**Background**

A data hall operator is converting racks of ten one-unit servers to liquid cooling. Each rack needs a liquid cooling manifold: it shares cool liquid from a coolant distribution unit among the servers and collects it again. Technicians must be able to pull one server while the other nine run.

**Goals**

- Ten supply and ten return connections, at the servers' 44.45 mm pitch, joined and parted by hand without tools or spills.
- At 3.5 bar working pressure, a plug's valve resists coupling with no more than 70 N.
- 1 l/min to each server, shared within 10% without adjustment.
- Air let off and coolant emptied in place, without spray.
- Both ends of each header open with hand tools, so that a 12 mm brush can pass through.
- A point for reading supply pressure, and a place to fix a label at each supply connection.

**Constraints**

- Server hoses end in OCP UQD06 (supply) and UQD04 (return) sockets. Main hoses have SAE J514 37° swivel nuts, 7/8-14 UNF for supply and 1 1/16-12 UN for return.
- Mounts on a rail with EIA-310 holes, by M6 screws driven from the aisle. Earth bonding is by an M3 screw.
- At most 600 mm tall including the main hoses' first bends, 120 mm across the rail and 150 mm out from it, hoses excluded.
- At most 4 kg dry, for one person to lift.
- Water with 25% propylene glycol, 17 to 65 °C, in a loop with copper cold plates.
- Rated 6.9 bar, proof 18 bar. Any plug must stand a 250 N sideways pull at its tip.
- 500 a year, at a factory cost of about €700.
- The maker is a stainless turning and welding shop. It welds by hand, so a torch must reach every joint. Tooling should stay under €20,000.

---

## What the brief loads

Three cases size the metal:

- **Proof pressure, 18 bar.** It acts on tubes, end joints and plugs.
- **A 250 N sideways pull on a plug's tip.** The supply plugs are the worst placed, because their tips are farthest from the rail.
- **10 l/min in the headers against 1 l/min in a branch.** Equal sharing needs a header that loses little pressure beside a branch.

Copper in the loop rules out wetted aluminium, so wetted metal is stainless, mostly 316, and rubber is EPDM.

## Fitting two headers and twenty plugs beside a rail

The tubes stand one behind the other, 60 mm apart, going out from the rail. The return tube is nearer the rail. The supply row points 65° to one side of the aisle direction, and the return row 41° to the other.

| Choice | Alternative | Why it loses |
|---|---|---|
| 29 x 1.5 mm tube with welded bosses | 30 mm square bar, bored 16 mm | (900 − 201) mm² x 450 mm x 2 x 8 g/cm³ = 5.0 kg before any plug |
| 26 mm header bore | 16 mm bore | 0.83 m/s gives a velocity head of 350 Pa; 26 mm gives 0.31 m/s and 50 Pa |
| Tubes one behind the other | Side by side, rack screws beside them | 49.5 + 60 + 24.5 = 134 mm across the rail |
| Angled plug rows | Both rows straight sideways | 56 + 66 = 122 mm across |
| | Return row straight to the aisle | its tips, at 66 mm, hit the supply tube's wall at 45.5 mm |
| Hinged clamps at the ends | Screwed ends | the thread would decide where the hose stub points |

The main hoses leave the feet sideways. Pointing down, their nuts and bends would use up the height.

## A valve that shuts before the socket lets go

Each plug has a body screwed into its boss, a nose screwed onto the body, and a poppet, spring and guide shut in between. The socket's pin pushes the poppet back 10 mm. The poppet's O-ring stays in its bore for the first 2.2 mm. On uncoupling, the valve is therefore tight with 5.4 mm of a supply nose, or 2.6 mm of a return nose, still in the socket.

The spring gives 1.85 N/mm x 11.9 mm = 22 N shut and 41 N open. A shoulder on the stem meets the guide at 10.5 mm, before the coils close up. The guide lies on a step in the body, so it needs no retaining ring.

The return nose is 10 mm longer. Its poppet has a plain shank of that length, so both rows share one body, spring and guide. This serves the cost aim: 10,000 of each a year.

The supply nose is only 25 mm long. That takes 10 mm off the lever of a side pull, but puts the latch ridge just 16 mm behind the tip.

## Ends that open, bleed and drain

Two flanges with 20° backs are drawn together by a hinged clamp with an M3 eye bolt. Their rims meet, and this sets the gasket's web at 0.8 mm from 1 mm, a 20% squeeze. At 18 bar the end force is 401 mm² x 1.8 MPa = 722 N. The two wedge faces turn it into 2 x 722 x tan 20° / 2π = 84 N of pull in the clamp ring.

Each cap holds a vent screw with two O-rings. Three turns lift the lower ring out of its bore. The upper one stays tight, so air leaves only by a hose nipple, and a clip stops the screw there.

A header drains through a hose on its lowest plug. A plug in the foot releases the remainder, about 25 ml by estimate.

The lower supply ferrule is 15 mm long, to carry an M5 gauge port clear of the clamp. Small drilled pads above and below each supply boss take the pins of a label.

## Holding it to the rail

Cradles on two brackets hold the return tube, and two ties carry the supply tube from it. The bands and ties sit on studs welded to the return tube, so its wall is not pierced for them. The upper cradle is welded to the tube as the fixed point. The lower one guides it: 326 mm x 16e-6 x 45 K = 0.24 mm of growth, against 0.25 mm of play round the stud. That leaves 0.01 mm for placing stud and hole, so the band's hole must be lengthened along the tube before release.

The bracket holes are seven units and one hole apart, 323.85 mm. A 10 mm driver passes under the top return nose, but clears its latch ridge by only 0.3 mm.

If one bracket takes the whole side pull, its screw line sees 250 N x 124 mm = 31 N m. The 8 mm leg, less its two holes, has 25 x 8² / 6 = 267 mm³, so 116 MPa against a yield of about 205 MPa, or 126 MPa with a supply nose 10 mm longer. A 6 mm leg has 150 mm³ and would see 207 MPa, which just reaches the yield; a 3 mm leg would see 830 MPa. The brackets are trimmed from a larger stock angle, and its inner radius is milled back so that the M6 head sits flat.

## Materials and processes at 500 a year

| Pieces | Material | Process | What it asks of the shape |
|---|---|---|---|
| Tubes | 316 | saw, mill holes | stock section, holes in one row |
| Bosses, ferrules | 316 | turn, weld | shoulder on the tube's crown, butt ends |
| Tag pads | 316 | saw flat bar, drill | stock section |
| Plug bodies, noses, poppets | 316 | turn | hexagons for spanners, thread reliefs, shallow lead-ins for O-rings |
| Feet, stubs, caps, vents, plugs | 316 | turn, mill, drill | flats or spot faces where threaded cross ports start |
| Clamp halves, ties | cast 304 type | investment cast, drill | rounded grooves; holes drilled afterwards |
| Brackets | 304 | saw stock angle, mill legs and inner radius, drill; tap the upper one M3 | constant section |
| Cradles | 304 | laser cut 8 mm plate, drill | one flat profile |
| Band | 304 | laser cut, bend | bend radius of one thickness |
| Guides | 301 strip | stamp | 1.2 mm arms in 0.7 mm strip |
| Springs | 304 wire | coil | guided on the stem |
| Gaskets | EPDM | compression mould | parting at the rim |

Casting the clamps and ties avoids milling them from solid, and needs only wax tools. Stock tube and angle also serve the cost aim.

Bought parts are O-rings, rivets, eye bolts, nuts, screws, washers, weld studs, clips and hose nipples.

## Hot work first, rubber last

1. Weld bosses, ferrules and studs to the return tube; weld bosses, ferrules and pads to the supply tube. Join the tubes by the ties.
2. Weld cradles to brackets, fit them to the return tube and weld the upper cradle to it. Weld the stubs into the feet.
3. Face and tap the ports; flush and pickle.
4. Screw the band and upper tie to their cradles, with thread lock.
5. Build the plugs on the bench and screw them in.
6. Fit gaskets, feet and caps with their vents, and close the clamps.
7. Fit drain and gauge plugs, then pressure test.

## Verdict on each target

| Target | Verdict |
|---|---|
| Ten connections a side, 44.45 mm | Met |
| Parting without tools or spills | To be tested on sockets |
| UQD06 sockets | Not met yet: the ridge is probably too near the tip for a standard socket, and with this nose a matched socket may be needed. Before release the supply nose must grow until its ridge and groove lie where UQD06 has them, and its poppet by as much; 10 mm more would bring the tie to 20 N m / 101 mm³ = 198 MPa, so the tie must be sized again with it |
| UQD04 sockets | To be tested; built to that latch |
| Coupling force, 70 N | To be tested: 27 N spring + 26 N pressure = 53 N on a supply valve, plus seal drag. At 6.9 bar it is 79 N plus drag |
| Sharing within 10% | To be tested: 50 Pa in the header against 480 Pa at the return valve's head alone. The 16 mm end bore also sends a 350 Pa jet in, about 20 mm below the first supply port; its effect must be worked out first |
| Venting, emptying | To be tested |
| 12 mm brush | Met: 15 mm passes the gauge plug's tip |
| Pressure point, labels | Labels met, by two drilled pads at each supply boss. Pressure point open: a gauge can be fitted only while the header is off pressure, so the gauge plug must give way to a self-closing test point, unless the operator agrees to this one |
| M3 earth | Met: drilled 2.5 mm and tapped M3 through the upper bracket's 8 mm leg |
| Main hoses, rail holes | Sizes met; driving the upper M6 screw is to be tested, with 0.3 mm beside a 10 mm driver |
| 600 mm tall | Met only if the main hoses' first bends stay level or turn up: 534 mm, or 538 mm with vents open; the operator has yet to confirm that run |
| 120 x 150 mm | Met: 103 x 127 mm; a supply nose 10 mm longer makes it 103 + 10 x sin 65° = 112 mm across |
| 4 kg | Met: 3.3 kg |
| Coolant, 17 to 65 °C | Materials suit it; sliding at the lower band to be tested once its hole is lengthened |
| 6.9 bar rated, 18 bar proof | To be tested: hoop stress between holes is 1.8 x 13 / 1.5 / 0.63 = 25 MPa |
| 250 N side pull | To be tested: one bracket alone sees 31 N m / 267 mm³ = 116 MPa, under its yield of about 205 MPa; tie 17.5 N m / 101 mm³ = 173 MPa, against about 205 MPa for cast CF8; the boss, tie and cradle welds in the thin wall are not worked out, and must be before release |
| €700, tooling €20,000 | Not costed; both need pricing before release |
| Torch reach | To be tested on the first welded set |

The return tips lie 34 mm farther from the aisle than the supply tips, beside the supply tube, so they are harder to reach. That is the price of the narrow layout, and it stays open: from a return nose's axis to the supply tube there are 60 x sin 41° − 14.5 = 25 mm for socket and fingers. If a hand can't work there, the row's angle must change.

The model still has the 25 mm supply noses, with their poppets and the ties unchanged.

design.py (build123d, millimetres) builds the pieces and their assembly, and ends with product, the parts list, where each made piece names the folder of its shop programs. Its other words: bodies: what moves as one, the first standing still; joins: how the copies of a body hold; joints: a tree, each at 0 in the pose drawn; stops: copies that meet at the end of a range; springs: their two ends; order: each copy with the way it comes from, and how far; show: about six seconds of the product at work; stands: false if it is held, hung or bolted down; mounted: what a wall, door or bench holds; yearly: how many are made in a year; spec: the ratings, loads, sizes and flows of such a product; tools: tool points with their payload; tolerances: datums, sizes and fits that matter, by piece. Part 1 of 2:

FILE: design.py
"""Twin-tube rack manifold: ten supply and ten return plugs, each with its own shut-off valve."""
from math import acos, cos, degrees, radians, sin, tan

from build123d import *


# Headers: hygienic tube DN25. The return tube stands on the origin. The aisle lies toward +x: rack screws, hose stubs
# and both rows are worked from there, the supply row on one side of the supply tube and the return row on the other.
TUBE_D, TUBE_WALL, TUBE_SPACING = 29, 1.5, 60
TUBE_R = TUBE_D / 2
LOW_JOINT, TOP_JOINT = 38.5, 507
PORTS, PORT_PITCH, PORT_HOLE = 10, 44.45, 16.5
SUPPLY_Z, SUPPLY_ANGLE = 73.5, -65
RETURN_Z, RETURN_ANGLE = 78, 41  # the return row lies between the bands
BOSS_D, BOSS_L, BOSS_FACE, WELD_PLAY = 18, 10.5, 19.5, 0.1
PAD_W, PAD_T, PAD_HOLE = 6, 3, 1.5
PAD_OFFSET = 14.5  # clears the boss's weld
EDGE = 0.3

# ISO 11926 ports and studs, 9/16-18 UNF: thread, pitch, tap drill, mouth and angle of the O-ring's cone
BRANCH_D, BRANCH_PITCH, BRANCH_DRILL, BRANCH_MOUTH, BRANCH_CONE, CONE_L = 14.29, 25.4 / 18, 12.9, 15.7, 12, 2.5
STUD_L, STUD_NECK, STUD_LEAD, STUD_SEAL_Z = 10, 12.2, 1, -1.1

# Glands: static O-rings have a cord of 1; sliding ones have 1.5, are greased, and enter their bores by a shallow cone
GLAND_L, GLAND_DEPTH = 1.4, 0.8
RING_W, RING_DEPTH, LEAD_H, LEAD_ANGLE, SLIDE_PLAY = 2, 1.3, 0.25, 15, 0.1

# Plug body, from the boss's face
BODY_AF, BODY_HEX_L = 17, 3.5  # the flange has flats, so that ISO 11926's 30 N m does not pass the neck
BODY_NECK_D, COLLAR_D, COLLAR_T, NOSE_Z = 12.2, 15.2, 0.5, 11.5
BODY_INLET, BODY_BORE, BODY_OUTLET, GUIDE_Z = 7.7, 8.5, 10.5, -8.5
NOSE_THREAD, NOSE_PITCH, SPIGOT_L, SPIGOT_NECK = 13, 0.75, 5.2, 12  # the nose takes 8 N m by its own hexagon

# Noses, from the body's collar: OCP UQD plugs by diameter, mouth, stroke, valve chamber, length and latch.
# A latch is its land, the width of its ridge, and the depth and floor of the balls' groove. The land is plain, for the socket's seal
# The two sizes are the key: a socket of the wrong row stops at the tip, unlatched and with both valves shut.
UQD06 = 14.3, 9.75, 13.2, 12.25, 25, (13.6, 0.8, 1.4, 1)  # supply; its ridge is probably too near the tip for a UQD06 socket: nose and poppet must grow before release
UQD04 = 11.07, 7.25, 10.4, 9.4, 35, (17.2, 1.5, 1.6, 3.5)  # return, with UQD04's ridge 20 and groove 23.6 behind the tip
RIDGE_H = 2.15
NOSE_AF, NOSE_CORNERS, NOSE_BEVEL = 16, 18, 0.5
NOSE_THREAD_L, NOSE_CORE_L = 5.7, 6.8

# Valve, from the spring's seat on the poppet. A socket lifts it by LIFT, and it is tight for the first SEALED of that:
# it shuts with 5.4 of a supply nose, or 2.6 of a return nose, still in the socket
LIFT, SEALED, OVERTRAVEL = 10, 2.2, 0.5
POPPET_Z, HEAD_L, HEAD_RIM, RING_SETBACK = 27.3, 5.5, 0.45, 1.7
STEM_D, TAIL_D, TAIL_L = 4, 2.5, 12.5
GUIDE_T, GUIDE_D, GUIDE_HUB, GUIDE_ARM, GUIDE_HOLE = 0.7, BODY_BORE - SLIDE_PLAY, 4.8, 1.2, 2.65
SPRING_D, SPRING_WIRE, SPRING_COILS, SPRING_FREE = 6.2, 0.9, 20.5, 47  # 22 N shut, 27 N as the ring enters its bore, 41 N open
STROKE = LIFT + OVERTRAVEL
SPRING_Z = GUIDE_Z + GUIDE_T
SPRING_L = POPPET_Z - SPRING_Z
STEM_L = SPRING_L - STROKE

# Clamp joint: the maker's own flanges, whose rims meet and so set the gasket's squeeze
FLANGE_D, FLANGE_RIM, FLANGE_BEVEL, FLANGE_NECK, FLANGE_L, FLANGE_BORE, FLANGE_GAP = 25, 2.85, 20, 20, 5.6, 16, 0.8
STOP_D, BEAD_CIRCLE, GROOVE_R, GROOVE_DEPTH = 23.4, 20.2, 1, 0.8
GASKET_W, GASKET_T, BEAD_W, BEAD_H = 2.4, 1, 1.4, 2.9

# Hinged clamp. Its lock nut takes 0.25 N m over the running torque.
CLAMP_D, CLAMP_BORE, CLAMP_ROOT, CLAMP_H, CLAMP_GAP, SUPPLY_CLAMP_TURN = 33, 21, 26, 10.5, 2, 10
KNUCKLE_R, HINGE_X, BOLT_X, BOLT_Y, LUG_Y = 4, 21, -20.5, 5, -6.5
FORK_W, TONGUE_W, BOLT_SLOT, RIVET_D, RIVET_HOLE, KNUCKLE_PLAY = 4.5, 4, 3.4, 3, 3.1, 0.6
RIVETS = [(HINGE_X, 0), (BOLT_X, BOLT_Y)]
EYE_D, EYE_BOLT_L, CAST_FILLET = 7, 16, 0.5
BOLT_SWING, JAW_SWING = (212, 75), (92, 242)  # on the return tube and on the supply tube

# Ends
FERRULE_L, GAUGE_FERRULE_L, FUNNEL_L = 8.6, 15, 2.2
END_D, CAP_NECK_D, CAP_NECK_L, CAP_L, CAP_BEVEL = 34, 25, 10, 24, 1.2
VENT_D, VENT_T, DISC_BEVEL = 27, 3, 0.6
FOOT_NECK_D, FOOT_CONE_L, FOOT_H, FOOT_FLAT, FOOT_PORT_Z = 24, 4.5, 24, 13.5, 12
FOOT_L = LOW_JOINT - FLANGE_GAP / 2
DRAIN_D, DRAIN_T, DRAIN_AF = 23, 5, 21
DRAIN_THREAD_L, DRAIN_DRILL_L, RISER_D, RISER_Z = 12.2, 14.5, 14, 27
GAUGE_Z = 9.8  # raised to clear the clamp
GAUGE_HEAD_D, GAUGE_NECK_D, GAUGE_NECK_L, GAUGE_L, GAUGE_KEY, GAUGE_KEY_L = 8.5, 7, 3, 8.5, 2.5, 2.5  # takes 0.8 N m
SPOT_D, SPOT_DEPTH, GAUGE_THREAD, GAUGE_PITCH, GAUGE_STUD_L, GAUGE_RELIEF = 8, 0.6, 5, 0.8, 6.7, 3.9
GAUGE_FACE = TUBE_R - SPOT_DEPTH

# Vent valve, from the cap's gasket face. Three turns draw the lower ring from its bore, and a clip stops the screw there.
# The upper ring stays tight, so air and coolant leave only by the nipple and its hose
VENT_KEY, VENT_KEY_L, VENT_THREAD, VENT_PITCH, VENT_TURNS, VENT_RELIEF_Z = 6, 4, 8, 1.25, 3, 7.2
VENT_BORE, VENT_BORE_Z, VENT_SEAL_Z, VENT_FLOOR, VENT_PISTON_Z = 9, 12.3, 11.5, 9.2, 9.7
STEM_BORE, STEM_SEAL_Z, STEM_PISTON_Z = 12, 18.6, 16.9
VENT_RING_DEPTH, VENT_NECK, VENT_TIP, BLEED_D, BLEED_CROSS, BLEED_Z = 1.25, 6.2, -5.8, 2.5, 1.5, 8.4
CLIP_D, CLIP_GROOVE, CLIP_T, CLIP_MOUTH, CLIP_PLAY, CLIP_Z = 11, 5, 0.7, 4.1, 0.05, -VENT_TURNS * VENT_PITCH
NIPPLE_FACE, NIPPLE_Z, NIPPLE_BORE, NIPPLE_STUD_L, NIPPLE_THREAD_L, NIPPLE_DRILL_L = END_D / 2 - SPOT_DEPTH, 15.8, 2, 5.5, 6.8, 8.2

# Main hose stubs, from their sockets in the feet: SAE J514 37 degree flare ends of two sizes, so that the hoses cannot be swapped.
# Thread, pitch, bore, tip and base of the cone, plain length, whole length, hexagon. 10 l/min pass at 1.4 m/s at most
JIC10 = 22.23, 25.4 / 14, 12.3, 13.7, 19.6, 6.8, 19.3, 24  # supply, 7/8-14 UNF
JIC12 = 26.99, 25.4 / 12, 15.5, 16.9, 23.8, 8, 21.9, 27  # return, 1 1/16-12 UN
FLARE_ANGLE, FLARE_RELIEF, STUB_HEX_Z, FLARE_Z = 37, 3, 14, 21
HOSE_ANGLE, HOSE_Z, HOSE_BORE, HOSE_SOCKET, HOSE_FLOOR = 48, 13.5, 15.5, 20, 11

# Mounting: two ties join the tubes. Two bands sit on studs of the return tube, and are screwed solid to cradles on the brackets.
# The upper cradle is also welded to the tube, as its fixed point; the lower one guides it as it grows with heat.
LOWER_TIE_Z = 68
BAND_Z = LOWER_BAND_Z, UPPER_BAND_Z = 137, 463.5  # each clears a return boss
BAND_W, BAND_T, EAR_X, EAR_HOLE_X = 9.5, 1.5, (-25, 26.5), (-20.5, 22.4)
EAR_BEND = degrees(acos(2 * BAND_T / (TUBE_R + 2 * BAND_T)))
EAR_ROOT = (TUBE_R + 2 * BAND_T) * sin(radians(EAR_BEND))
TIE_FACE, TIE_WRAP, PLUG_WELD_D, PLUG_WELD_ANGLE = -10, 108, 2.5, 56
TIE_LAP = 70  # the saddle ends short of the boss's weld
TIE_HOLE_X, TIE_HOLE_D, TIE_HOLE_L = 43, 1.5, 2
TIE_T, TIE_THREAD_L, TIE_DRILL_L, CORNER = 8, 6, 7.5, 1
CRADLE_R, CRADLE_T, CRADLE_EAR, CRADLE_FOOT, CRADLE_PLAY = 19.5, 8, 5.5, 16, 0.25
SCREW_D, SCREW_PITCH, SCREW_HOLE, BAND_SCREW_L, CRADLE_SCREW_L = 3, 0.5, 3.4, 6, 10
WELD_STUD_L, WELD_STUD_HOLE, WASHER_T = 6, 5, 0.5  # studs and nuts in place of screws leave the tube's wall whole

# Brackets of stock angle, on the rack's zero-U rail beside the equipment opening
BRACKET_LEG, BRACKET_H, BRACKET_X = 30, 36, -28
BRACKET_T = 8  # one bracket alone can take a plug's side pull
RACK_HOLE_Y, RACK_HOLE, EARTH_HOLE = 35.5, (8, 24.5), (SCREW_D, 8)  # diameter and height, for an M6 rack screw and an M3 bonding screw
LOWER_BRACKET_Z = 118  # a driver 10 across passes under the top return nose
UPPER_BRACKET_Z = LOWER_BRACKET_Z + 7 * PORT_PITCH + 12.7  # seven units and one hole apart in the EIA-310 pattern


def slope(angle):
    return tan(radians(angle))


# Turned outlines, as (diameter, z)
def port(face=0):
    throat = BRANCH_MOUTH - 2 * CONE_L * slope(BRANCH_CONE)
    return [(BRANCH_MOUTH, face), (throat, face - CONE_L), (BRANCH_D, face - CONE_L - (throat - BRANCH_D) / 2)]


def stud(length, neck_l=CONE_L, thread=BRANCH_D, neck=STUD_NECK, lead=STUD_LEAD):
    return [(thread - 2 * lead, -length), (thread, lead / 2 - length), (thread, -neck_l - lead / 2), (neck, -neck_l), (neck, 0)]


def disc(d, z, bevel):
    return [(d, z - bevel), (d - 2 * bevel, z)]


def lead_in(d, z, bevel):
    return [(d - 2 * bevel, z), (d, z + bevel)]


def hex_skin(flats, low, high):
    return [(flats - 0.2, low), (1.2 * flats, low + flats / 25), (1.2 * flats, high - flats / 25), (flats - 0.2, high)]


def drilled_end(d, z):
    return [(d, z), (0, z - d / 2 * slope(20))]


def ring_groove(bore, z, depth=RING_DEPTH):
    low, high = z - RING_W / 2, z + RING_W / 2
    return [(bore - 2 * depth, low), (bore, low), (bore, high), (bore - 2 * depth, high)]


def flange_back(d):
    return FLANGE_RIM + (FLANGE_D - d) / 2 * slope(FLANGE_BEVEL)


def ring_lead(bore, z, side=1):
    """The shallow cone at the end of a seal's bore."""
    return [(bore, z), (bore + 2 * LEAD_H, z + side * LEAD_L)]


def seat(d, bore, z, side=1):
    """A point on the 45 degree cone that follows it."""
    return d, z + side * (LEAD_L + (d - bore) / 2 - LEAD_H)


def funnel(length):
    return [(TUBE_D - 2 * TUBE_WALL, length), (FLANGE_BORE, length - FUNNEL_L)]


def poppet_face(size):
    _, _, stroke, _, length, _ = size
    return NOSE_Z + length - stroke + LIFT - POPPET_Z


def poppet_shank(size):
    """The longer nose takes a poppet with a plain shank behind its head, so both rows have one spring."""
    extra = size[4] - UQD06[4]
    return [(SPRING_D, extra)] if extra else []


def poppet_head(size):
    mouth, face = size[1], poppet_face(size)
    rim, land = mouth + 2 * HEAD_RIM, mouth - SLIDE_PLAY
    return [(rim, face - HEAD_L), *[seat(d, mouth, face - RING_SETBACK - SEALED, -1) for d in (rim, land)], *disc(land, face, EDGE)]


def nose_land(size):
    d, *_, length, (land, *_) = size
    foot = length - land
    return [(d + 2 * RIDGE_H, foot - RIDGE_H), (d, foot), (d, length - 2 * EDGE), (d - 2 * LEAD_H, length)]


def nose_latch(size):
    (ridge, crest), (_, width, depth, floor) = nose_land(size)[0], size[5]
    root, front = ridge - 2 * depth, crest - width - depth
    return [*disc(NOSE_CORNERS, front - floor, (NOSE_CORNERS - root) / 2), *lead_in(ridge, front, depth)]


def nose_bore(size):
    _, mouth, _, chamber, *_ = size
    z = POPPET_Z - NOSE_Z + poppet_face(size) - RING_SETBACK - SEALED
    step = [(chamber, NOSE_CORE_L), (NOSE_CORE, NOSE_CORE_L)] if chamber < NOSE_CORE else []
    return [*ring_lead(mouth, z, -1), seat(chamber, mouth, z, -1), *step]


def flare(size):
    thread, _, _, tip, base, plain, length, _ = size
    end, depth = FLARE_Z + length, (thread - base) / 2
    return [(base, FLARE_Z), *lead_in(thread, FLARE_Z + FLARE_RELIEF, depth), *disc(thread, end - plain, depth),
            (base, end - (base - tip) / 2 / slope(FLARE_ANGLE)), (tip, end)]


LEAD_L, NOSE_CORE, NOSE_GLAND_D = LEAD_H / slope(LEAD_ANGLE), NOSE_THREAD - NOSE_PITCH, SPIGOT_NECK + 2 * GLAND_DEPTH
BOSS_SPIGOT = [(PORT_HOLE - WELD_PLAY, -BOSS_L), (PORT_HOLE - WELD_PLAY, TUBE_R - BOSS_FACE), (BOSS_D, TUBE_R - BOSS_FACE)]
FLANGE_STOP = [(STOP_D, 0), (STOP_D, -FLANGE_GAP / 2)]
FLANGE = [(FLANGE_D, -FLANGE_GAP / 2), (FLANGE_D, FLANGE_RIM), (FLANGE_NECK, flange_back(FLANGE_NECK)), (FLANGE_NECK, FLANGE_L)]
CAP_SKIN = [(CAP_NECK_D, FLANGE_L), (CAP_NECK_D, CAP_NECK_L), *lead_in(END_D, CAP_NECK_L, CAP_BEVEL), *disc(END_D, CAP_L, CAP_BEVEL)]
CAP_BORE = [(VENT_BORE, VENT_FLOOR), *ring_lead(VENT_BORE, VENT_BORE_Z), seat(STEM_BORE, VENT_BORE, VENT_BORE_Z), *ring_lead(STEM_BORE, CAP_L - LEAD_L)]
VENT_STUD = [*lead_in(VENT_NECK, VENT_TIP, EDGE), (VENT_NECK, 0), (VENT_THREAD, STUD_LEAD / 2),
             (VENT_THREAD, VENT_RELIEF_Z), (VENT_NECK, VENT_RELIEF_Z), (VENT_NECK, VENT_PISTON_Z)]
VENT_SKIN = [(VENT_BORE - SLIDE_PLAY, VENT_PISTON_Z), (VENT_BORE - SLIDE_PLAY, STEM_PISTON_Z), (STEM_BORE - SLIDE_PLAY, STEM_PISTON_Z),
             (STEM_BORE - SLIDE_PLAY, CAP_L), (VENT_D, CAP_L)]
VENT_RINGS, VENT_TOP = [(VENT_BORE, VENT_SEAL_Z), (STEM_BORE, STEM_SEAL_Z)], CAP_L + VENT_T
FOOT_SKIN = [(FOOT_NECK_D, 0), (END_D, FOOT_CONE_L), (END_D, FOOT_H - FOOT_CONE_L), (FOOT_NECK_D, FOOT_H), (FOOT_NECK_D, FOOT_L - FLANGE_L)]
FOOT_FLANGE = [(d, FOOT_L - z) for d, z in FLANGE_STOP + FLANGE]
FOOT_BORE = [(FLANGE_BORE, FOOT_L), (FLANGE_BORE, RISER_Z + 2), (RISER_D, RISER_Z)]
STUB_NECK = [*lead_in(HOSE_SOCKET - WELD_PLAY, 0, EDGE), (HOSE_SOCKET - WELD_PLAY, STUB_HEX_Z)]
BODY_HEX = hex_skin(BODY_AF, 0, BODY_HEX_L)
BODY_NECK = [(BODY_NECK_D, BODY_HEX_L), (BODY_NECK_D, NOSE_Z - COLLAR_T - (COLLAR_D - BODY_NECK_D) / 2), (COLLAR_D, NOSE_Z - COLLAR_T), (COLLAR_D, NOSE_Z)]
BODY_SPIGOT, BODY_L = [(d, NOSE_Z - z) for d, z in stud(SPIGOT_L, GLAND_L, NOSE_THREAD, SPIGOT_NECK, 0.4)], NOSE_Z + SPIGOT_L
NOSE_BACK = [(NOSE_AF - EDGE, 0), (NOSE_CORNERS, NOSE_BEVEL)]
NOSE_GLAND = [(NOSE_GLAND_D, GLAND_L), (NOSE_GLAND_D, EDGE), (NOSE_GLAND_D + EDGE, 0)]
POPPET_STEM = [*lead_in(TAIL_D, -STEM_L - TAIL_L, EDGE), (TAIL_D, -STEM_L), *lead_in(STEM_D, -STEM_L, LEAD_H), (STEM_D, 0), (SPRING_D, 0)]
GAUGE_STUD = stud(GAUGE_STUD_L, GLAND_L, GAUGE_THREAD, GAUGE_RELIEF, 0.5)
GAUGE_SKIN = [(GAUGE_NECK_D, 0), (GAUGE_NECK_D, GAUGE_NECK_L), (GAUGE_HEAD_D, GAUGE_NECK_L + DISC_BEVEL), *disc(GAUGE_HEAD_D, GAUGE_L, DISC_BEVEL)]


def section(*outline):
    """Half section of a turned piece."""
    with BuildSketch(Plane.XZ) as half:
        Polygon(*[(d / 2, z) for d, z in outline], align=None)
    return half.sketch


def bead_groove(z):
    with BuildSketch(Plane.XZ) as groove:
        with Locations((BEAD_CIRCLE / 2, z)):
            Circle(GROOVE_R)
    return groove.sketch


def hexagon(flats, z):
    with BuildSketch(Plane.XY.offset(z)) as outline:
        RegularPolygon(flats / 2, 6, major_radius=False)
    return outline.sketch


def key_pilot(flats, top, depth):
    """Drilled hole for a broached socket, with room for the chips."""
    return [(flats, top), *drilled_end(flats, top - depth - 0.5)]


def small_port(*bottom):
    """The room of an M5 port with its spot face and O-ring seat."""
    gland = GAUGE_RELIEF + 2 * GLAND_DEPTH
    with BuildPart() as room:
        revolve(section((0, TUBE_WALL), (SPOT_D, TUBE_WALL), (SPOT_D, 0), (gland + 2 * EDGE, 0), (gland, -EDGE), (gland, -GLAND_L),
                        (GAUGE_THREAD, -GLAND_L), *bottom, (0, bottom[-1][1])))
    return room.part


def polar(radius, angle, x=0):
    return x + radius * cos(radians(angle)), radius * sin(radians(angle))


def radial(angle, radius, z=0, x=0):
    """A place on a tube, its z pointing outward."""
    return Pos(*polar(radius, angle, x), z) * Rot(Z=angle) * Rot(Y=90)


def tube_ends(ferrule):
    return LOW_JOINT + FLANGE_GAP / 2 + ferrule, TOP_JOINT - FLANGE_GAP / 2 - FERRULE_L


def make_tube(ferrule, first_port):
    start, end = tube_ends(ferrule)
    with BuildPart() as tube:
        with BuildSketch(Plane.XY.offset(start)):
            Circle(TUBE_R)
            Circle(TUBE_R - TUBE_WALL, mode=Mode.SUBTRACT)
        extrude(amount=end - start)
        with BuildSketch(Plane.YZ):
            with Locations([(0, first_port + i * PORT_PITCH) for i in range(PORTS)]):
                Circle(PORT_HOLE / 2)
        extrude(amount=TUBE_D, mode=Mode.SUBTRACT)
    return tube.part


def make_supply_tube():
    return make_tube(GAUGE_FERRULE_L, SUPPLY_Z)


def make_return_tube():
    return make_tube(FERRULE_L, RETURN_Z)


def make_boss():
    """Its shoulder rests on the tube's crown for welding."""
    with BuildPart() as boss:
        revolve(section(*BOSS_SPIGOT, *disc(BOSS_D, 0, EDGE), *port(), (BRANCH_D, -BOSS_L)))
    return boss.part


def make_tag_pad():
    with BuildPart() as pad:
        with BuildSketch():
            Rectangle(PAD_W, PAD_W)
            Circle(PAD_HOLE / 2, mode=Mode.SUBTRACT)
        extrude(amount=PAD_T)
    return pad.part


def make_ferrule(length=FERRULE_L):
    with BuildPart() as ferrule:
        revolve(section(*FLANGE_STOP, *FLANGE, (TUBE_D, FLANGE_L), (TUBE_D, length), *funnel(length), (FLANGE_BORE, 0)))
        revolve(bead_groove(GROOVE_DEPTH - GROOVE_R), mode=Mode.SUBTRACT)
    return ferrule.part


def make_gauge_ferrule():
    with BuildPart() as ferrule:
        add(make_ferrule(GAUGE_FERRULE_L))
        add(radial(0, GAUGE_FACE, GAUGE_Z) * small_port((GAUGE_THREAD, -GAUGE_FACE)), mode=Mode.SUBTRACT)
    return ferrule.part

def make_cap():
    core = GAUGE_THREAD - GAUGE_PITCH
    outlet = small_port((GAUGE_THREAD, -NIPPLE_THREAD_L), (core, -NIPPLE_THREAD_L), (core, -NIPPLE_DRILL_L),
                        (NIPPLE_BORE, -NIPPLE_DRILL_L - (core - NIPPLE_BORE) / 2 * slope(20)), (NIPPLE_BORE, -NIPPLE_FACE))
    with BuildPart() as cap:
        revolve(section(*FLANGE_STOP, *FLANGE, *CAP_SKIN, *CAP_BORE[::-1], (VENT_THREAD, VENT_FLOOR), (VENT_THREAD, 0)))
        revolve(bead_groove(GROOVE_DEPTH - GROOVE_R), mode=Mode.SUBTRACT)
        add(radial(0, NIPPLE_FACE, NIPPLE_Z) * outlet, mode=Mode.SUBTRACT)
    return cap.part


def make_foot():
    hose, drain = radial(HOSE_ANGLE, 0, HOSE_Z), radial(-90, FOOT_FLAT, FOOT_PORT_Z)
    hose_port = section((0, END_D), (HOSE_SOCKET, END_D), (HOSE_SOCKET, HOSE_FLOOR), (HOSE_BORE, HOSE_FLOOR), *drilled_end(HOSE_BORE, 0))
    drain_port = section((0, 0), *port(), (BRANCH_D, -DRAIN_THREAD_L), (BRANCH_DRILL, -DRAIN_THREAD_L), *drilled_end(BRANCH_DRILL, -DRAIN_DRILL_L))
    with BuildPart() as foot:
        revolve(section((0, 0), *FOOT_SKIN, *FOOT_FLANGE[::-1], *FOOT_BORE, *drilled_end(RISER_D, HOSE_Z)))
        revolve(bead_groove(FOOT_L + GROOVE_R - GROOVE_DEPTH), mode=Mode.SUBTRACT)
        split(bisect_by=Plane.XZ.offset(FOOT_FLAT), keep=Keep.BOTTOM)
        revolve(hose * hose_port, hose.z_axis, mode=Mode.SUBTRACT)
        revolve(drain * drain_port, drain.z_axis, mode=Mode.SUBTRACT)
    return foot.part


def make_supply_stub(size=JIC10):
    _, _, bore, *_, length, flats = size
    with BuildPart() as stub:
        revolve(section((bore, 0), *STUB_NECK, *hex_skin(flats, STUB_HEX_Z, FLARE_Z), (bore, FLARE_Z)))
        extrude(hexagon(flats, 0), FLARE_Z, mode=Mode.INTERSECT)
        revolve(section((bore, FLARE_Z), *flare(size), (bore, FLARE_Z + length)))
    return stub.part


def make_return_stub():
    return make_supply_stub(JIC12)


def make_vent_screw():
    low = CLIP_Z - CLIP_T - CLIP_PLAY
    with BuildPart() as vent:
        revolve(section((0, VENT_TIP), *VENT_STUD, *VENT_SKIN, *disc(VENT_D, VENT_TOP, DISC_BEVEL), *key_pilot(VENT_KEY, VENT_TOP, VENT_KEY_L)))
        extrude(hexagon(VENT_KEY, VENT_TOP), -VENT_KEY_L, mode=Mode.SUBTRACT)
        for ring in VENT_RINGS:
            revolve(section(*ring_groove(*ring, VENT_RING_DEPTH)), mode=Mode.SUBTRACT)
        revolve(section((CLIP_GROOVE, low), (CLIP_D, low), (CLIP_D, CLIP_Z), (CLIP_GROOVE, CLIP_Z)), mode=Mode.SUBTRACT)
        with Locations(Pos(Z=VENT_TIP) * FLIP):
            Hole(BLEED_D / 2, VENT_PISTON_Z - VENT_TIP)
        with Locations(radial(0, 0, BLEED_Z)):
            Hole(BLEED_CROSS / 2)
    return vent.part


def make_drain_plug():
    with BuildPart() as plug:
        revolve(section((0, -STUD_L), *stud(STUD_L), (DRAIN_D, 0), *disc(DRAIN_D, DRAIN_T, EDGE), (0, DRAIN_T)))
        Box(DRAIN_AF, END_D, END_D, mode=Mode.INTERSECT)
    return plug.part


def make_gauge_plug():
    with BuildPart() as plug:
        revolve(section((0, -GAUGE_STUD_L), *GAUGE_STUD, *GAUGE_SKIN, *key_pilot(GAUGE_KEY, GAUGE_L, GAUGE_KEY_L)))
        extrude(hexagon(GAUGE_KEY, GAUGE_L), -GAUGE_KEY_L, mode=Mode.SUBTRACT)
    return plug.part


def make_plug_body():
    with BuildPart() as body:
        revolve(section(*stud(STUD_L), *BODY_HEX, *BODY_NECK, *BODY_SPIGOT[::-1], (BODY_INLET, BODY_L), (BODY_INLET, -STUD_L)))
        extrude(hexagon(BODY_AF, -STUD_L), STUD_L + BODY_L, mode=Mode.INTERSECT)
        with Locations((0, 0, BODY_L)):
            CounterSinkHole(BODY_BORE / 2, BODY_OUTLET / 2, BODY_L - GUIDE_Z, 90)
    return body.part


def make_supply_nose(size=UQD06):
    latch, mouth, length = nose_latch(size), size[1], size[4]
    with BuildPart() as nose:
        revolve(section(*NOSE_BACK, *latch, *nose_land(size), (mouth + 2 * EDGE, length), (mouth, length - EDGE), *nose_bore(size),
                        (NOSE_CORE, NOSE_THREAD_L), (NOSE_THREAD, NOSE_THREAD_L), (NOSE_THREAD, GLAND_L), *NOSE_GLAND))
        with BuildSketch():
            Circle(NOSE_CORNERS)
            add(hexagon(NOSE_AF, 0), mode=Mode.SUBTRACT)
        extrude(amount=latch[1][1], mode=Mode.SUBTRACT)
    return nose.part


def make_return_nose():
    return make_supply_nose(UQD04)


def make_poppet(size=UQD06):
    face = poppet_face(size)
    with BuildPart() as poppet:
        revolve(section((0, -STEM_L - TAIL_L), *POPPET_STEM, *poppet_shank(size), *poppet_head(size), (0, face)))
        revolve(section(*ring_groove(size[1], face - RING_SETBACK)), mode=Mode.SUBTRACT)
    return poppet.part


def make_return_poppet():
    return make_poppet(UQD04)


def make_guide():
    with BuildPart() as guide:
        with BuildSketch() as star:
            Circle(GUIDE_HUB / 2)
            with PolarLocations(GUIDE_D / 4, 3):
                Rectangle(GUIDE_D / 2, GUIDE_ARM)
            fillet(star.vertices(), GUIDE_T / 2)
            Circle(GUIDE_HOLE / 2, mode=Mode.SUBTRACT)
        extrude(amount=GUIDE_T)
    return guide.part


def make_spring():
    with BuildPart() as spring:
        with BuildSketch():
            Circle(SPRING_D / 2)
            Circle(SPRING_D / 2 - SPRING_WIRE, mode=Mode.SUBTRACT)
        extrude(amount=SPRING_L)
    return spring.part


def make_gasket():
    with BuildPart() as gasket:
        with BuildSketch(Plane.XZ):
            with Locations((BEAD_CIRCLE / 2, 0)):
                Rectangle(GASKET_W, GASKET_T)
                SlotOverall(BEAD_H, BEAD_W, rotation=90)
        revolve()
    return gasket.part


def clamp_groove():
    """Bore and wedge groove that bear on the backs of both flanges."""
    side = [(0, CLAMP_H), (CLAMP_BORE, CLAMP_H), *[(d, FLANGE_GAP / 2 + flange_back(d)) for d in (CLAMP_BORE, CLAMP_ROOT)]]
    groove = section(*[(d, -z) for d, z in side], *side[::-1])
    return groove.face().fillet_2d(CAST_FILLET, groove.vertices().group_by(Axis.X)[-1])


def hinge_web(side):
    """Tapers from the ring to the hinge's knuckle."""
    angle = side * degrees(acos((CLAMP_D / 2 - KNUCKLE_R) / HINGE_X))
    return [(0, 0), (HINGE_X, 0), polar(KNUCKLE_R, angle, HINGE_X), polar(CLAMP_D / 2, angle)][::side]


def make_clamp_back(drilled=True):
    with BuildPart() as back:
        with BuildSketch():
            Circle(CLAMP_D / 2)
            Polygon(*hinge_web(1), align=None)
            Rectangle(-BOLT_X, BOLT_Y + KNUCKLE_R, align=(Align.MAX, Align.MIN))
            split(bisect_by=Plane.XZ.offset(-CLAMP_GAP / 2), keep=Keep.BOTTOM)
            with Locations((HINGE_X, 0), (BOLT_X, BOLT_Y)):
                Circle(KNUCKLE_R)
        extrude(amount=CLAMP_H / 2, both=True)
        revolve(clamp_groove(), mode=Mode.SUBTRACT)
        with BuildSketch(Plane.XZ):
            with Locations([(x, 0) for x, _ in RIVETS]):
                RectangleRounded(2 * (KNUCKLE_R + KNUCKLE_PLAY), FORK_W, CAST_FILLET)
        extrude(amount=CLAMP_D, both=True, mode=Mode.SUBTRACT)
        if drilled:
            with Locations(RIVETS):
                Hole(RIVET_HOLE / 2)
    return back.part


def make_clamp_jaw(drilled=True):
    with BuildPart() as jaw:
        with BuildSketch():
            Circle(CLAMP_D / 2)
            RectangleRounded(KNUCKLE_R - BOLT_X, -LUG_Y, 1, align=Align.MAX)
            split(bisect_by=Plane.XZ.offset(CLAMP_GAP / 2), keep=Keep.TOP)
        extrude(amount=CLAMP_H / 2, both=True)
        with BuildSketch():
            Polygon(*hinge_web(-1), align=None)
            split(bisect_by=Plane.XZ.offset(CLAMP_GAP / 2), keep=Keep.TOP)
            with Locations((HINGE_X, 0)):
                Circle(KNUCKLE_R)
        extrude(amount=TONGUE_W / 2, both=True)
        revolve(clamp_groove(), mode=Mode.SUBTRACT)
        with Locations((BOLT_X + BOLT_SLOT / 2, 0)):
            Box(CLAMP_D, CLAMP_D, BOLT_SLOT, align=(Align.MAX, Align.CENTER, Align.CENTER), mode=Mode.SUBTRACT)
        if drilled:
            with Locations((HINGE_X, 0)):
                Hole(RIVET_HOLE / 2)
    return jaw.part


def band_section():
    with BuildSketch() as strip:
        with BuildLine():
            ear = Line((EAR_X[0], -BAND_T / 2), (-EAR_ROOT, -BAND_T / 2))
            rise = JernArc(ear @ 1, ear % 1, 1.5 * BAND_T, -EAR_BEND)
            wrap = JernArc(rise @ 1, rise % 1, TUBE_R + BAND_T / 2, 2 * EAR_BEND)
            fall = JernArc(wrap @ 1, wrap % 1, 1.5 * BAND_T, -EAR_BEND)
            Line(fall @ 1, (EAR_X[1], -BAND_T / 2))
        trace(line_width=BAND_T)
    return strip.sketch


def make_band():
    with BuildPart() as band:
        extrude(band_section(), BAND_W / 2, both=True)
        with Locations([radial(-90, 0, x=x) for x in EAR_HOLE_X]):
            Hole(SCREW_HOLE / 2)
        with Locations(radial(-90, 0)):
            Hole(WELD_STUD_HOLE / 2)
    return band.part


def saddle(x, start, sweep):
    with BuildSketch() as strip:
        with BuildLine():
            CenterArc((x, 0), TUBE_R + BAND_T / 2, start, sweep)
        trace(line_width=BAND_T)
    return strip.sketch


def make_tie(wrap, drilled):
    """A bar between the tubes, with the given wrap on the return tube and a saddle on the supply tube."""
    with BuildPart() as tie:
        with BuildSketch() as plan:
            with Locations((0, TIE_FACE)):
                Rectangle(TUBE_SPACING, TIE_T, align=Align.MIN)
                Rectangle(EAR_X[1], -TIE_FACE, align=Align.MIN)
            with Locations((0, 0), (TUBE_SPACING, 0)):
                Circle(TUBE_R, mode=Mode.SUBTRACT)
            add([wrap, saddle(TUBE_SPACING, 180, TIE_LAP)])
            ends = plan.edges().filter_by(Axis.X).filter_by_position(Axis.Y, TIE_FACE - EDGE, TIE_FACE + TIE_T + EDGE).vertices()
            fillet(ends, CORNER)
        extrude(amount=BAND_W / 2, both=True)
        if drilled:
            with Locations(radial(-90, 0)):
                Hole(WELD_STUD_HOLE / 2)
            with Locations(radial(PLUG_WELD_ANGLE - 180, 0, x=TUBE_SPACING)):
                Hole(PLUG_WELD_D / 2)
            with Locations(radial(-90, -TIE_FACE, x=TIE_HOLE_X)):
                Hole(TIE_HOLE_D / 2, TIE_HOLE_L)
    return tie.part


def make_lower_tie(drilled=True):
    return make_tie(saddle(0, -TIE_WRAP, 90), drilled)


def make_upper_tie(drilled=True):
    """It is the upper band too."""
    with BuildPart() as tie:
        add(make_tie(band_section(), drilled))
        if drilled:
            with Locations(radial(-90, 0, x=EAR_HOLE_X[0])):
                Hole(SCREW_HOLE / 2)
            with Locations(radial(90, 0, x=EAR_HOLE_X[1])):
                CounterBoreHole((SCREW_D - SCREW_PITCH) / 2, SCREW_D / 2, TIE_THREAD_L, TIE_DRILL_L)
    return tie.part


def make_cradle():
    with BuildPart() as cradle:
        extrude(cradle_section(), CRADLE_T / 2, both=True)
        for x, d in zip(EAR_HOLE_X, (SCREW_D, SCREW_HOLE)):
            with Locations(radial(90, 0, x=x)):
                Hole(d / 2)
    return cradle.part


def cradle_section():
    with BuildSketch() as plan:
        Circle(CRADLE_R)
        split(bisect_by=Plane.XZ, keep=Keep.BOTTOM)
        Rectangle(CRADLE_FOOT, CRADLE_R, align=(Align.MAX, Align.MIN))
        with Locations((EAR_X[0], 0)):
            Rectangle(EAR_X[1] - EAR_X[0], CRADLE_EAR, align=Align.MIN)
        with Locations((0, -CRADLE_PLAY)):
            Circle(TUBE_R + CRADLE_PLAY, mode=Mode.SUBTRACT)
        fillet([corner for corner in plan.vertices() if abs(corner.X) > CORNER], CORNER)
    return plan.sketch


def make_bracket(holes):
    with BuildPart() as bracket:
        with BuildSketch():
            with Locations((BRACKET_X, CRADLE_R)):
                Rectangle(BRACKET_LEG, BRACKET_T, align=Align.MIN)
                Rectangle(BRACKET_T, BRACKET_LEG, align=Align.MIN)
        extrude(amount=BRACKET_H)
        for d, z in holes:
            with Locations(Pos(BRACKET_X, RACK_HOLE_Y, z) * Rot(Y=90)):
                Hole(d / 2)
    return bracket.part


def make_lower_bracket():
    return make_bracket([RACK_HOLE])


def make_upper_bracket():
    return make_bracket([RACK_HOLE, EARTH_HOLE])


# Bought parts
def make_o_ring(bore, cord):
    with BuildPart() as ring:
        Torus((bore + cord) / 2, cord / 2)
    return ring.part


def make_nut(height=2.4):
    with BuildPart() as nut:
        revolve(section((SCREW_D, 0), (5.4, 0), (6.5, 0.35), (6.5, height - 0.35), (5.4, height), (SCREW_D, height)))
        extrude(hexagon(5.5, 0), height, mode=Mode.INTERSECT)
    return nut.part


def make_lock_nut():
    with BuildPart() as nut:
        add(make_nut())
        revolve(section((SCREW_D, 2.4), (5.2, 2.4), *disc(5.2, 4, 0.4), (SCREW_D, 4)))
    return nut.part


def make_washer():
    with BuildPart() as washer:
        revolve(section((3.2, 0), (7, 0), (7, WASHER_T), (3.2, WASHER_T)))
    return washer.part


def make_screw(length):
    with BuildPart() as screw:
        revolve(section((0, -length), (SCREW_D, -length), (SCREW_D, 0), (5.7, 0), (5.7, 1.65), (0, 1.65)))
        fillet(screw.edges().filter_by(GeomType.CIRCLE).sort_by(Axis.Z)[-1], 1.4)
        extrude(hexagon(2, 1.65), -1, mode=Mode.SUBTRACT)
    return screw.part


def make_weld_stud():
    with BuildPart() as pin:
        revolve(section((0, 0), (4.5, 0), (4.5, 0.8), (SCREW_D, 0.8), *disc(SCREW_D, WELD_STUD_L, EDGE), (0, WELD_STUD_L)))
    return pin.part


def make_rivet():
    with BuildPart() as rivet:
        with Locations((0, 0, 0.9), (0, 0, -CLAMP_H - 0.9)):
            Cylinder(2.6, 1.8)
        rims = rivet.edges().filter_by(GeomType.CIRCLE).sort_by(Axis.Z)
        fillet([rims[0], rims[-1]], 1.7)
        with Locations((0, 0, -CLAMP_H / 2)):
            Cylinder(RIVET_D / 2, CLAMP_H)
    return rivet.part


def make_eye_bolt():
    with BuildPart() as bolt:
        with BuildSketch(Plane.XZ):
            Circle(SCREW_D / 2)
        extrude(amount=EYE_BOLT_L)
        Cylinder(EYE_D / 2, TONGUE_W)
        Hole(RIVET_HOLE / 2)
    return bolt.part


def make_clip():
    with BuildPart() as clip:
        with BuildSketch():
            Circle(CLIP_D / 2)
            Circle(CLIP_GROOVE / 2, mode=Mode.SUBTRACT)
            Rectangle(CLIP_D, CLIP_MOUTH, align=(Align.MIN, Align.CENTER), mode=Mode.SUBTRACT)
        extrude(amount=CLIP_T)
    return clip.part

def make_nipple():
    shank = stud(NIPPLE_STUD_L, GLAND_L, GAUGE_THREAD, GAUGE_RELIEF, 0.5)
    barb = [(4, 4), (4, 8), (5, 8), (3.6, 11), (NIPPLE_BORE, 11)]
    with BuildPart() as nipple:
        revolve(section((NIPPLE_BORE, -NIPPLE_STUD_L), *shank, (7, 0), (7, 1), *hex_skin(8, 1, 4), *barb))
        extrude(hexagon(8, 0), 11, both=True, mode=Mode.INTERSECT)
    return nipple.part

# Places, the supply side first
FLIP, FLAT_UP = Rot(X=180), Rot(Z=30)
tubes = [Pos(X=TUBE_SPACING) * Rot(Z=SUPPLY_ANGLE), Rot(Z=RETURN_ANGLE)]
ports = [tube * radial(0, BOSS_FACE, z + i * PORT_PITCH) for tube, z in zip(tubes, (SUPPLY_Z, RETURN_Z)) for i in range(PORTS)]
pads = [place * Pos(side * PAD_OFFSET, 0, TUBE_R - BOSS_FACE) for place in ports[:PORTS] for side in (1, -1)]
feet = [Pos(X=TUBE_SPACING), Pos()]
clamps = [foot * Pos(Z=z) * Rot(Z=turn) for z in (LOW_JOINT, TOP_JOINT) for foot, turn in zip(feet, (SUPPLY_CLAMP_TURN, 0))]
ferrules = [tube * end for end in (Pos(Z=LOW_JOINT + FLANGE_GAP / 2), Pos(Z=TOP_JOINT - FLANGE_GAP / 2) * FLIP) for tube in tubes]
caps = [foot * Pos(Z=TOP_JOINT + FLANGE_GAP / 2) * Rot(Z=HOSE_ANGLE) for foot in feet]
nipples = [cap * radial(0, NIPPLE_FACE, NIPPLE_Z) for cap in caps]
stubs = [foot * radial(HOSE_ANGLE, HOSE_FLOOR, HOSE_Z) * FLAT_UP for foot in feet]
drains = [foot * radial(-90, FOOT_FLAT, FOOT_PORT_Z) for foot in feet]
gauge = ferrules[0] * radial(0, GAUGE_FACE, GAUGE_Z)
studs = [radial(-90, TUBE_R, z) for z in (LOWER_TIE_Z, UPPER_BAND_Z, LOWER_BAND_Z)]

if __name__ == "__main__":
    boss, pad, ferrule, cap, foot, gasket = make_boss(), make_tag_pad(), make_ferrule(), make_cap(), make_foot(), make_gasket()
    body, supply_nose, return_nose = make_plug_body(), make_supply_nose(), make_return_nose()
    poppet, guide, spring, vent, drain = make_poppet(), make_guide(), make_spring(), make_vent_screw(), make_drain_plug()
    back, jaw, rivet, eye_bolt, lock_nut = make_clamp_back(), make_clamp_jaw(), make_rivet(), make_eye_bolt(), make_lock_nut()
    cradle, nut, washer, weld_stud = make_cradle(), make_nut(), make_washer(), make_weld_stud()
    band_screw, cradle_screw = make_screw(BAND_SCREW_L), make_screw(CRADLE_SCREW_L)
    return_poppet, clip, nipple = make_return_poppet(), make_clip(), make_nipple()
    stud_ring, nose_ring, small_ring = make_o_ring(11.9, 1.98), make_o_ring(12, 1), make_o_ring(3.8, 1)
    poppet_ring, return_ring, vent_ring, stem_ring = [make_o_ring(bore, 1.5) for bore in (7, 4.5, 6.5, 9.5)]
    supply_ring_z, return_ring_z = [POPPET_Z + poppet_face(size) - RING_SETBACK for size in (UQD06, UQD04)]
    assembly = Compound(children=[
        tubes[0] * make_supply_tube(),  # Supply tube-1
        tubes[1] * make_return_tube(),  # Return tube-1
        *[place * boss for place in ports],  # Boss
        *[place * pad for place in pads],  # Tag pad
        ferrules[0] * make_gauge_ferrule(),  # Gauge ferrule-1
        *[place * ferrule for place in ferrules[1:]],  # Ferrule
        *[place * FLAT_UP * body for place in ports],  # Plug body
        *[place * Pos(Z=GUIDE_Z) * guide for place in ports],  # Guide
        *[place * Pos(Z=SPRING_Z) * spring for place in ports],  # Spring
        *[place * Pos(Z=POPPET_Z) * poppet for place in ports[:PORTS]],  # Poppet
        *[place * Pos(Z=POPPET_Z) * return_poppet for place in ports[PORTS:]],  # Return poppet
        *[place * Pos(Z=supply_ring_z) * poppet_ring for place in ports[:PORTS]],  # Poppet seal
        *[place * Pos(Z=return_ring_z) * return_ring for place in ports[PORTS:]],  # Return poppet seal
        *[place * Pos(Z=NOSE_Z + GLAND_L / 2) * nose_ring for place in ports],  # Nose seal
        *[place * Pos(Z=NOSE_Z) * supply_nose for place in ports[:PORTS]],  # Supply nose
        *[place * Pos(Z=NOSE_Z) * return_nose for place in ports[PORTS:]],  # Return nose
        *[place * Pos(Z=STUD_SEAL_Z) * stud_ring for place in ports + drains],  # Port seal
        *[place * foot for place in feet],  # Foot
        stubs[0] * make_supply_stub(),  # Supply stub-1
        stubs[1] * make_return_stub(),  # Return stub-1
        *[place * cap for place in caps],  # Cap
        *[place * vent for place in caps],  # Vent screw
        *[place * Pos(Z=VENT_SEAL_Z) * vent_ring for place in caps],  # Vent seal
        *[place * Pos(Z=STEM_SEAL_Z) * stem_ring for place in caps],  # Stem seal
        *[place * Pos(Z=CLIP_Z - CLIP_T) * clip for place in caps],  # Vent clip
        *[place * nipple for place in nipples],  # Vent nipple
        *[place * Pos(Z=-GLAND_L / 2) * small_ring for place in nipples],  # Nipple seal
        *[place * drain for place in drains],  # Drain plug
        gauge * make_gauge_plug(),  # Gauge plug-1
        gauge * Pos(Z=-GLAND_L / 2) * small_ring,  # Gauge seal-1
        *[place * gasket for place in clamps],  # Gasket
        *[place * back for place in clamps],  # Clamp back
        *[place * jaw for place in clamps],  # Clamp jaw
        *[place * Pos(*at, CLAMP_H / 2) * rivet for at in RIVETS for place in clamps],  # Rivet
        *[place * Pos(BOLT_X, BOLT_Y) * eye_bolt for place in clamps],  # Eye bolt
        *[place * radial(-90, -LUG_Y, x=BOLT_X) * lock_nut for place in clamps],  # Clamp nut
        Pos(Z=LOWER_BRACKET_Z) * make_lower_bracket(),  # Lower bracket-1
        Pos(Z=UPPER_BRACKET_Z) * make_upper_bracket(),  # Upper bracket-1
        *[Pos(Z=z) * cradle for z in BAND_Z],  # Cradle
        Pos(Z=LOWER_BAND_Z) * make_band(),  # Band-1
        Pos(Z=LOWER_TIE_Z) * make_lower_tie(),  # Lower tie-1
        Pos(Z=UPPER_BAND_Z) * make_upper_tie(),  # Upper tie-1
        *[radial(-90, BAND_T, z, EAR_HOLE_X[0]) * band_screw for z in BAND_Z],  # Band screw
        *[radial(90, CRADLE_EAR, z, EAR_HOLE_X[1]) * cradle_screw for z in BAND_Z],  # Cradle screw
        radial(-90, BAND_T, LOWER_BAND_Z, EAR_HOLE_X[1]) * nut,  # Band nut-1
        *[place * weld_stud for place in studs],  # Weld stud
        *[place * Pos(Z=BAND_T) * washer for place in studs],  # Washer
        *[place * Pos(Z=BAND_T + WASHER_T) * nut for place in studs],  # Stud nut
    ])


def copies(piece, last, first=1):
    return [f"{piece}-{i}" for i in range(first, last + 1)]


def point(place, z=0, x=0, y=0):
    return list((place * Pos(x, y, z)).position)


def way(place, z=1, x=0, y=0):
    return list((place * Pos(x, y, z)).position - place.position)


def put(names, direction, travel=40):
    return {"put": [names] if isinstance(names, str) else names, "from": direction, "travel": travel}


def group(name, first, *steps):
    return {"group": name, "steps": [{"put": [first]}, *steps]}


def thread(male, d, pitch, start, end, place=Pos()):
    return {"male": male, "d": d, "pitch": pitch, "from": point(place, start), "to": point(place, end)}


UP, DOWN, FRONT, REAR, AISLE, TURN = [0, 0, 1], [0, 0, -1], [0, -1, 0], [0, 1, 0], [1, 0, 0], 360
WET, DRY, STRIP, EPDM = "stainless steel 316", "stainless steel 304", "stainless spring steel 301", "rubber EPDM"
MADE = {
    WET: ["Supply tube", "Return tube", "Boss", "Tag pad", "Gauge ferrule", "Ferrule", "Plug body", "Poppet", "Supply nose",
          "Return poppet", "Return nose", "Foot", "Supply stub", "Return stub", "Cap", "Vent screw", "Drain plug", "Gauge plug"],
    DRY: ["Spring", "Clamp back", "Clamp jaw", "Lower bracket", "Upper bracket", "Cradle", "Band", "Lower tie", "Upper tie"],
    STRIP: ["Guide"], EPDM: ["Gasket"]}
BOUGHT = {
    DRY: {"Rivet": "RIVET 3x10.5", "Eye bolt": "eye bolt M3x16 A2, eye 7 x 4", "Clamp nut": "ISO10511 M3", "Band screw": "ISO7380 M3x6",
          "Cradle screw": "ISO7380 M3x10", "Band nut": "ISO4032 M3", "Weld stud": "weld stud ISO 13918 PT M3x6 A2", "Washer": "ISO7089 M3",
          "Stud nut": "ISO4032 M3"},
    WET: {"Vent nipple": "hose nipple M5 for 4 mm hose, A4"}, STRIP: {"Vent clip": "DIN6799 5"},
    EPDM: {"Poppet seal": "ORING 7x1.5", "Return poppet seal": "ORING 4.5x1.5", "Nose seal": "ORING 12x1", "Port seal": "ORING 11.9x1.98",
           "Gauge seal": "ORING 3.8x1", "Vent seal": "ORING 6.5x1.5", "Stem seal": "ORING 9.5x1.5", "Nipple seal": "ORING 3.8x1"}}
FINISH = {WET: "stainless steel", DRY: "stainless steel", STRIP: "stainless steel", EPDM: "black rubber"}
THREADS = {
    "Boss": [thread(False, BRANCH_D, BRANCH_PITCH, -CONE_L, -BOSS_L)],
    "Plug body": [thread(True, BRANCH_D, BRANCH_PITCH, -CONE_L, -STUD_L), thread(True, NOSE_THREAD, NOSE_PITCH, NOSE_Z + GLAND_L, BODY_L)],
    "Supply nose": [thread(False, NOSE_THREAD, NOSE_PITCH, GLAND_L, NOSE_THREAD_L)],
    "Return nose": [thread(False, NOSE_THREAD, NOSE_PITCH, GLAND_L, NOSE_THREAD_L)],
    "Cap": [thread(False, VENT_THREAD, VENT_PITCH, VENT_FLOOR, 0),
            thread(False, GAUGE_THREAD, GAUGE_PITCH, -GLAND_L, -NIPPLE_THREAD_L, radial(0, NIPPLE_FACE, NIPPLE_Z))],
    "Vent screw": [thread(True, VENT_THREAD, VENT_PITCH, VENT_PISTON_Z - CONE_L, 0)],
    "Vent nipple": [thread(True, GAUGE_THREAD, GAUGE_PITCH, -GLAND_L, -NIPPLE_STUD_L)],
    "Foot": [thread(False, BRANCH_D, BRANCH_PITCH, -CONE_L, -DRAIN_THREAD_L, drains[1])],
    "Supply stub": [thread(True, *JIC10[:2], *[z for _, z in flare(JIC10)[2:4]])],
    "Return stub": [thread(True, *JIC12[:2], *[z for _, z in flare(JIC12)[2:4]])],
    "Drain plug": [thread(True, BRANCH_D, BRANCH_PITCH, -CONE_L, -STUD_L)],
    "Gauge ferrule": [thread(False, GAUGE_THREAD, GAUGE_PITCH, GAUGE_FACE - GLAND_L, FLANGE_BORE / 2, radial(0, 0, GAUGE_Z))],
    "Gauge plug": [thread(True, GAUGE_THREAD, GAUGE_PITCH, -GLAND_L, -GAUGE_STUD_L)],
    "Eye bolt": [thread(True, SCREW_D, SCREW_PITCH, EYE_D, EYE_BOLT_L, radial(-90, 0))],
    "Cradle": [thread(False, SCREW_D, SCREW_PITCH, 0, CRADLE_EAR, radial(90, 0, x=EAR_HOLE_X[0]))],
    "Upper tie": [thread(False, SCREW_D, SCREW_PITCH, 0, TIE_THREAD_L, radial(-90, 0, x=EAR_HOLE_X[1]))],
    "Upper bracket": [thread(False, SCREW_D, SCREW_PITCH, 0, BRACKET_T, Pos(BRACKET_X, RACK_HOLE_Y, EARTH_HOLE[1]) * Rot(Y=90))],
    "Weld stud": [thread(True, SCREW_D, SCREW_PITCH, 1, WELD_STUD_L)]}
pieces = {name: {"folder": name.lower().replace(" ", "_"), "material": m, "finish": FINISH[m]} for m in MADE for name in MADE[m]}
pieces |= {name: {"bought": size, "material": m, "finish": FINISH[m]} for m in BOUGHT for name, size in BOUGHT[m].items()}
for name in THREADS:
    pieces[name]["threads"] = THREADS[name]

# TIG welds, those on the tubes under purge, the ties along both edges; the studs are stud welded.
# Ports are faced and tapped, and all is flushed and pickled, before any rubber goes in.
ties, brackets = ["Lower tie-1", "Upper tie-1"], ["Lower bracket-1", "Upper bracket-1"]
welds = [(name, "Supply tube-1") for name in [*copies("Boss", PORTS), *copies("Tag pad", 2 * PORTS), "Gauge ferrule-1", "Ferrule-2", *ties]]
welds += [(name, "Return tube-1") for name in [*copies("Boss", 2 * PORTS, PORTS + 1), "Ferrule-1", "Ferrule-3", *copies("Weld stud", 3), *ties, "Cradle-2"]]
welds += zip(copies("Cradle", 2), brackets)
order = [
    {"put": ["Return tube-1"]}, put(copies("Boss", 2 * PORTS, PORTS + 1), way(ports[-1])), put("Ferrule-1", DOWN), put("Ferrule-3", UP),
    put(copies("Weld stud", 3), FRONT), put(ties, FRONT),
    group("supply header", "Supply tube-1", put(copies("Boss", PORTS), way(ports[0])), put("Gauge ferrule-1", DOWN), put("Ferrule-2", UP),
          put(copies("Tag pad", 2 * PORTS), way(ports[0]))), put("@supply header", AISLE),
    *[group(f"mount {i}", bracket, put(f"Cradle-{i}", FRONT)) for i, bracket in enumerate(brackets, 1)], put("@mount 1", REAR), put("@mount 2", REAR),
    put("Band-1", FRONT), put(copies("Cradle screw", 2), REAR), put("Band nut-1", FRONT), put(copies("Band screw", 2), FRONT),
    put(copies("Washer", 3), FRONT), put(copies("Stud nut", 3), FRONT)]
bodies, joints, stops, springs = {"frame": []}, [], [], []

# Plugs: the pin of a hose socket pushes the poppet in, the spring shuts it.
noses = copies("Supply nose", PORTS) + copies("Return nose", PORTS)
poppets = copies("Poppet", PORTS) + copies("Return poppet", PORTS)
for i, (place, nose, poppet) in enumerate(zip(ports, noses, poppets), 1):
    valve, seal, out, inward = f"valve {i}", poppet.replace("-", " seal-"), way(place), way(place, -1)
    bodies[valve] = [poppet, seal]
    joints += [{"name": valve, "type": "slide", "on": "frame", "moves": valve, "at": point(place, POPPET_Z), "axis": inward, "range": [0, STROKE]}]
    stops += [{"joint": valve, "at": 0, "between": [poppet, nose]}, {"joint": valve, "at": STROKE, "between": [poppet, f"Guide-{i}"]}]
    springs += [{"copy": f"Spring-{i}", "from": ["frame", point(place, SPRING_Z)], "to": [valve, point(place, POPPET_Z)]}]
    order += [group(f"poppet {i}", poppet, put(seal, out)),
              group(f"plug {i}", f"Plug body-{i}", *[put(name, out, 50) for name in (f"Nose seal-{i}", f"Guide-{i}", f"Spring-{i}", f"@poppet {i}", nose)],
                    put(f"Port seal-{i}", inward)), put(f"@plug {i}", out)]

# Feet with their stubs and caps with their vents are built on the bench.
for i, (cap, stub, nipple, side) in enumerate(zip(caps, stubs, nipples, ("Supply", "Return")), 1):
    vent, screw, clip = f"vent {i}", f"Vent screw-{i}", f"Vent clip-{i}"
    bodies[vent] = [screw, f"Vent seal-{i}", f"Stem seal-{i}", clip]
    joints += [{"name": vent, "type": "screw", "on": "frame", "moves": vent, "at": point(cap), "axis": UP, "pitch": VENT_PITCH,
                "range": [0, VENT_TURNS * TURN]}]
    stops += [{"joint": vent, "at": 0, "between": [screw, f"Cap-{i}"]}, {"joint": vent, "at": VENT_TURNS * TURN, "between": [clip, f"Cap-{i}"]}]
    welds += [(f"{side} stub-1", f"Foot-{i}")]
    order += [group(f"foot {i}", f"Foot-{i}", put(f"{side} stub-1", way(stub))),
              group(vent, screw, put(f"Stem seal-{i}", DOWN), put(f"Vent seal-{i}", DOWN)),
              group(f"cap {i}", f"Cap-{i}", put(f"@{vent}", UP), put(clip, way(nipple, -1)), put(f"Nipple seal-{i}", way(nipple)),
                    put(f"Vent nipple-{i}", way(nipple)))]
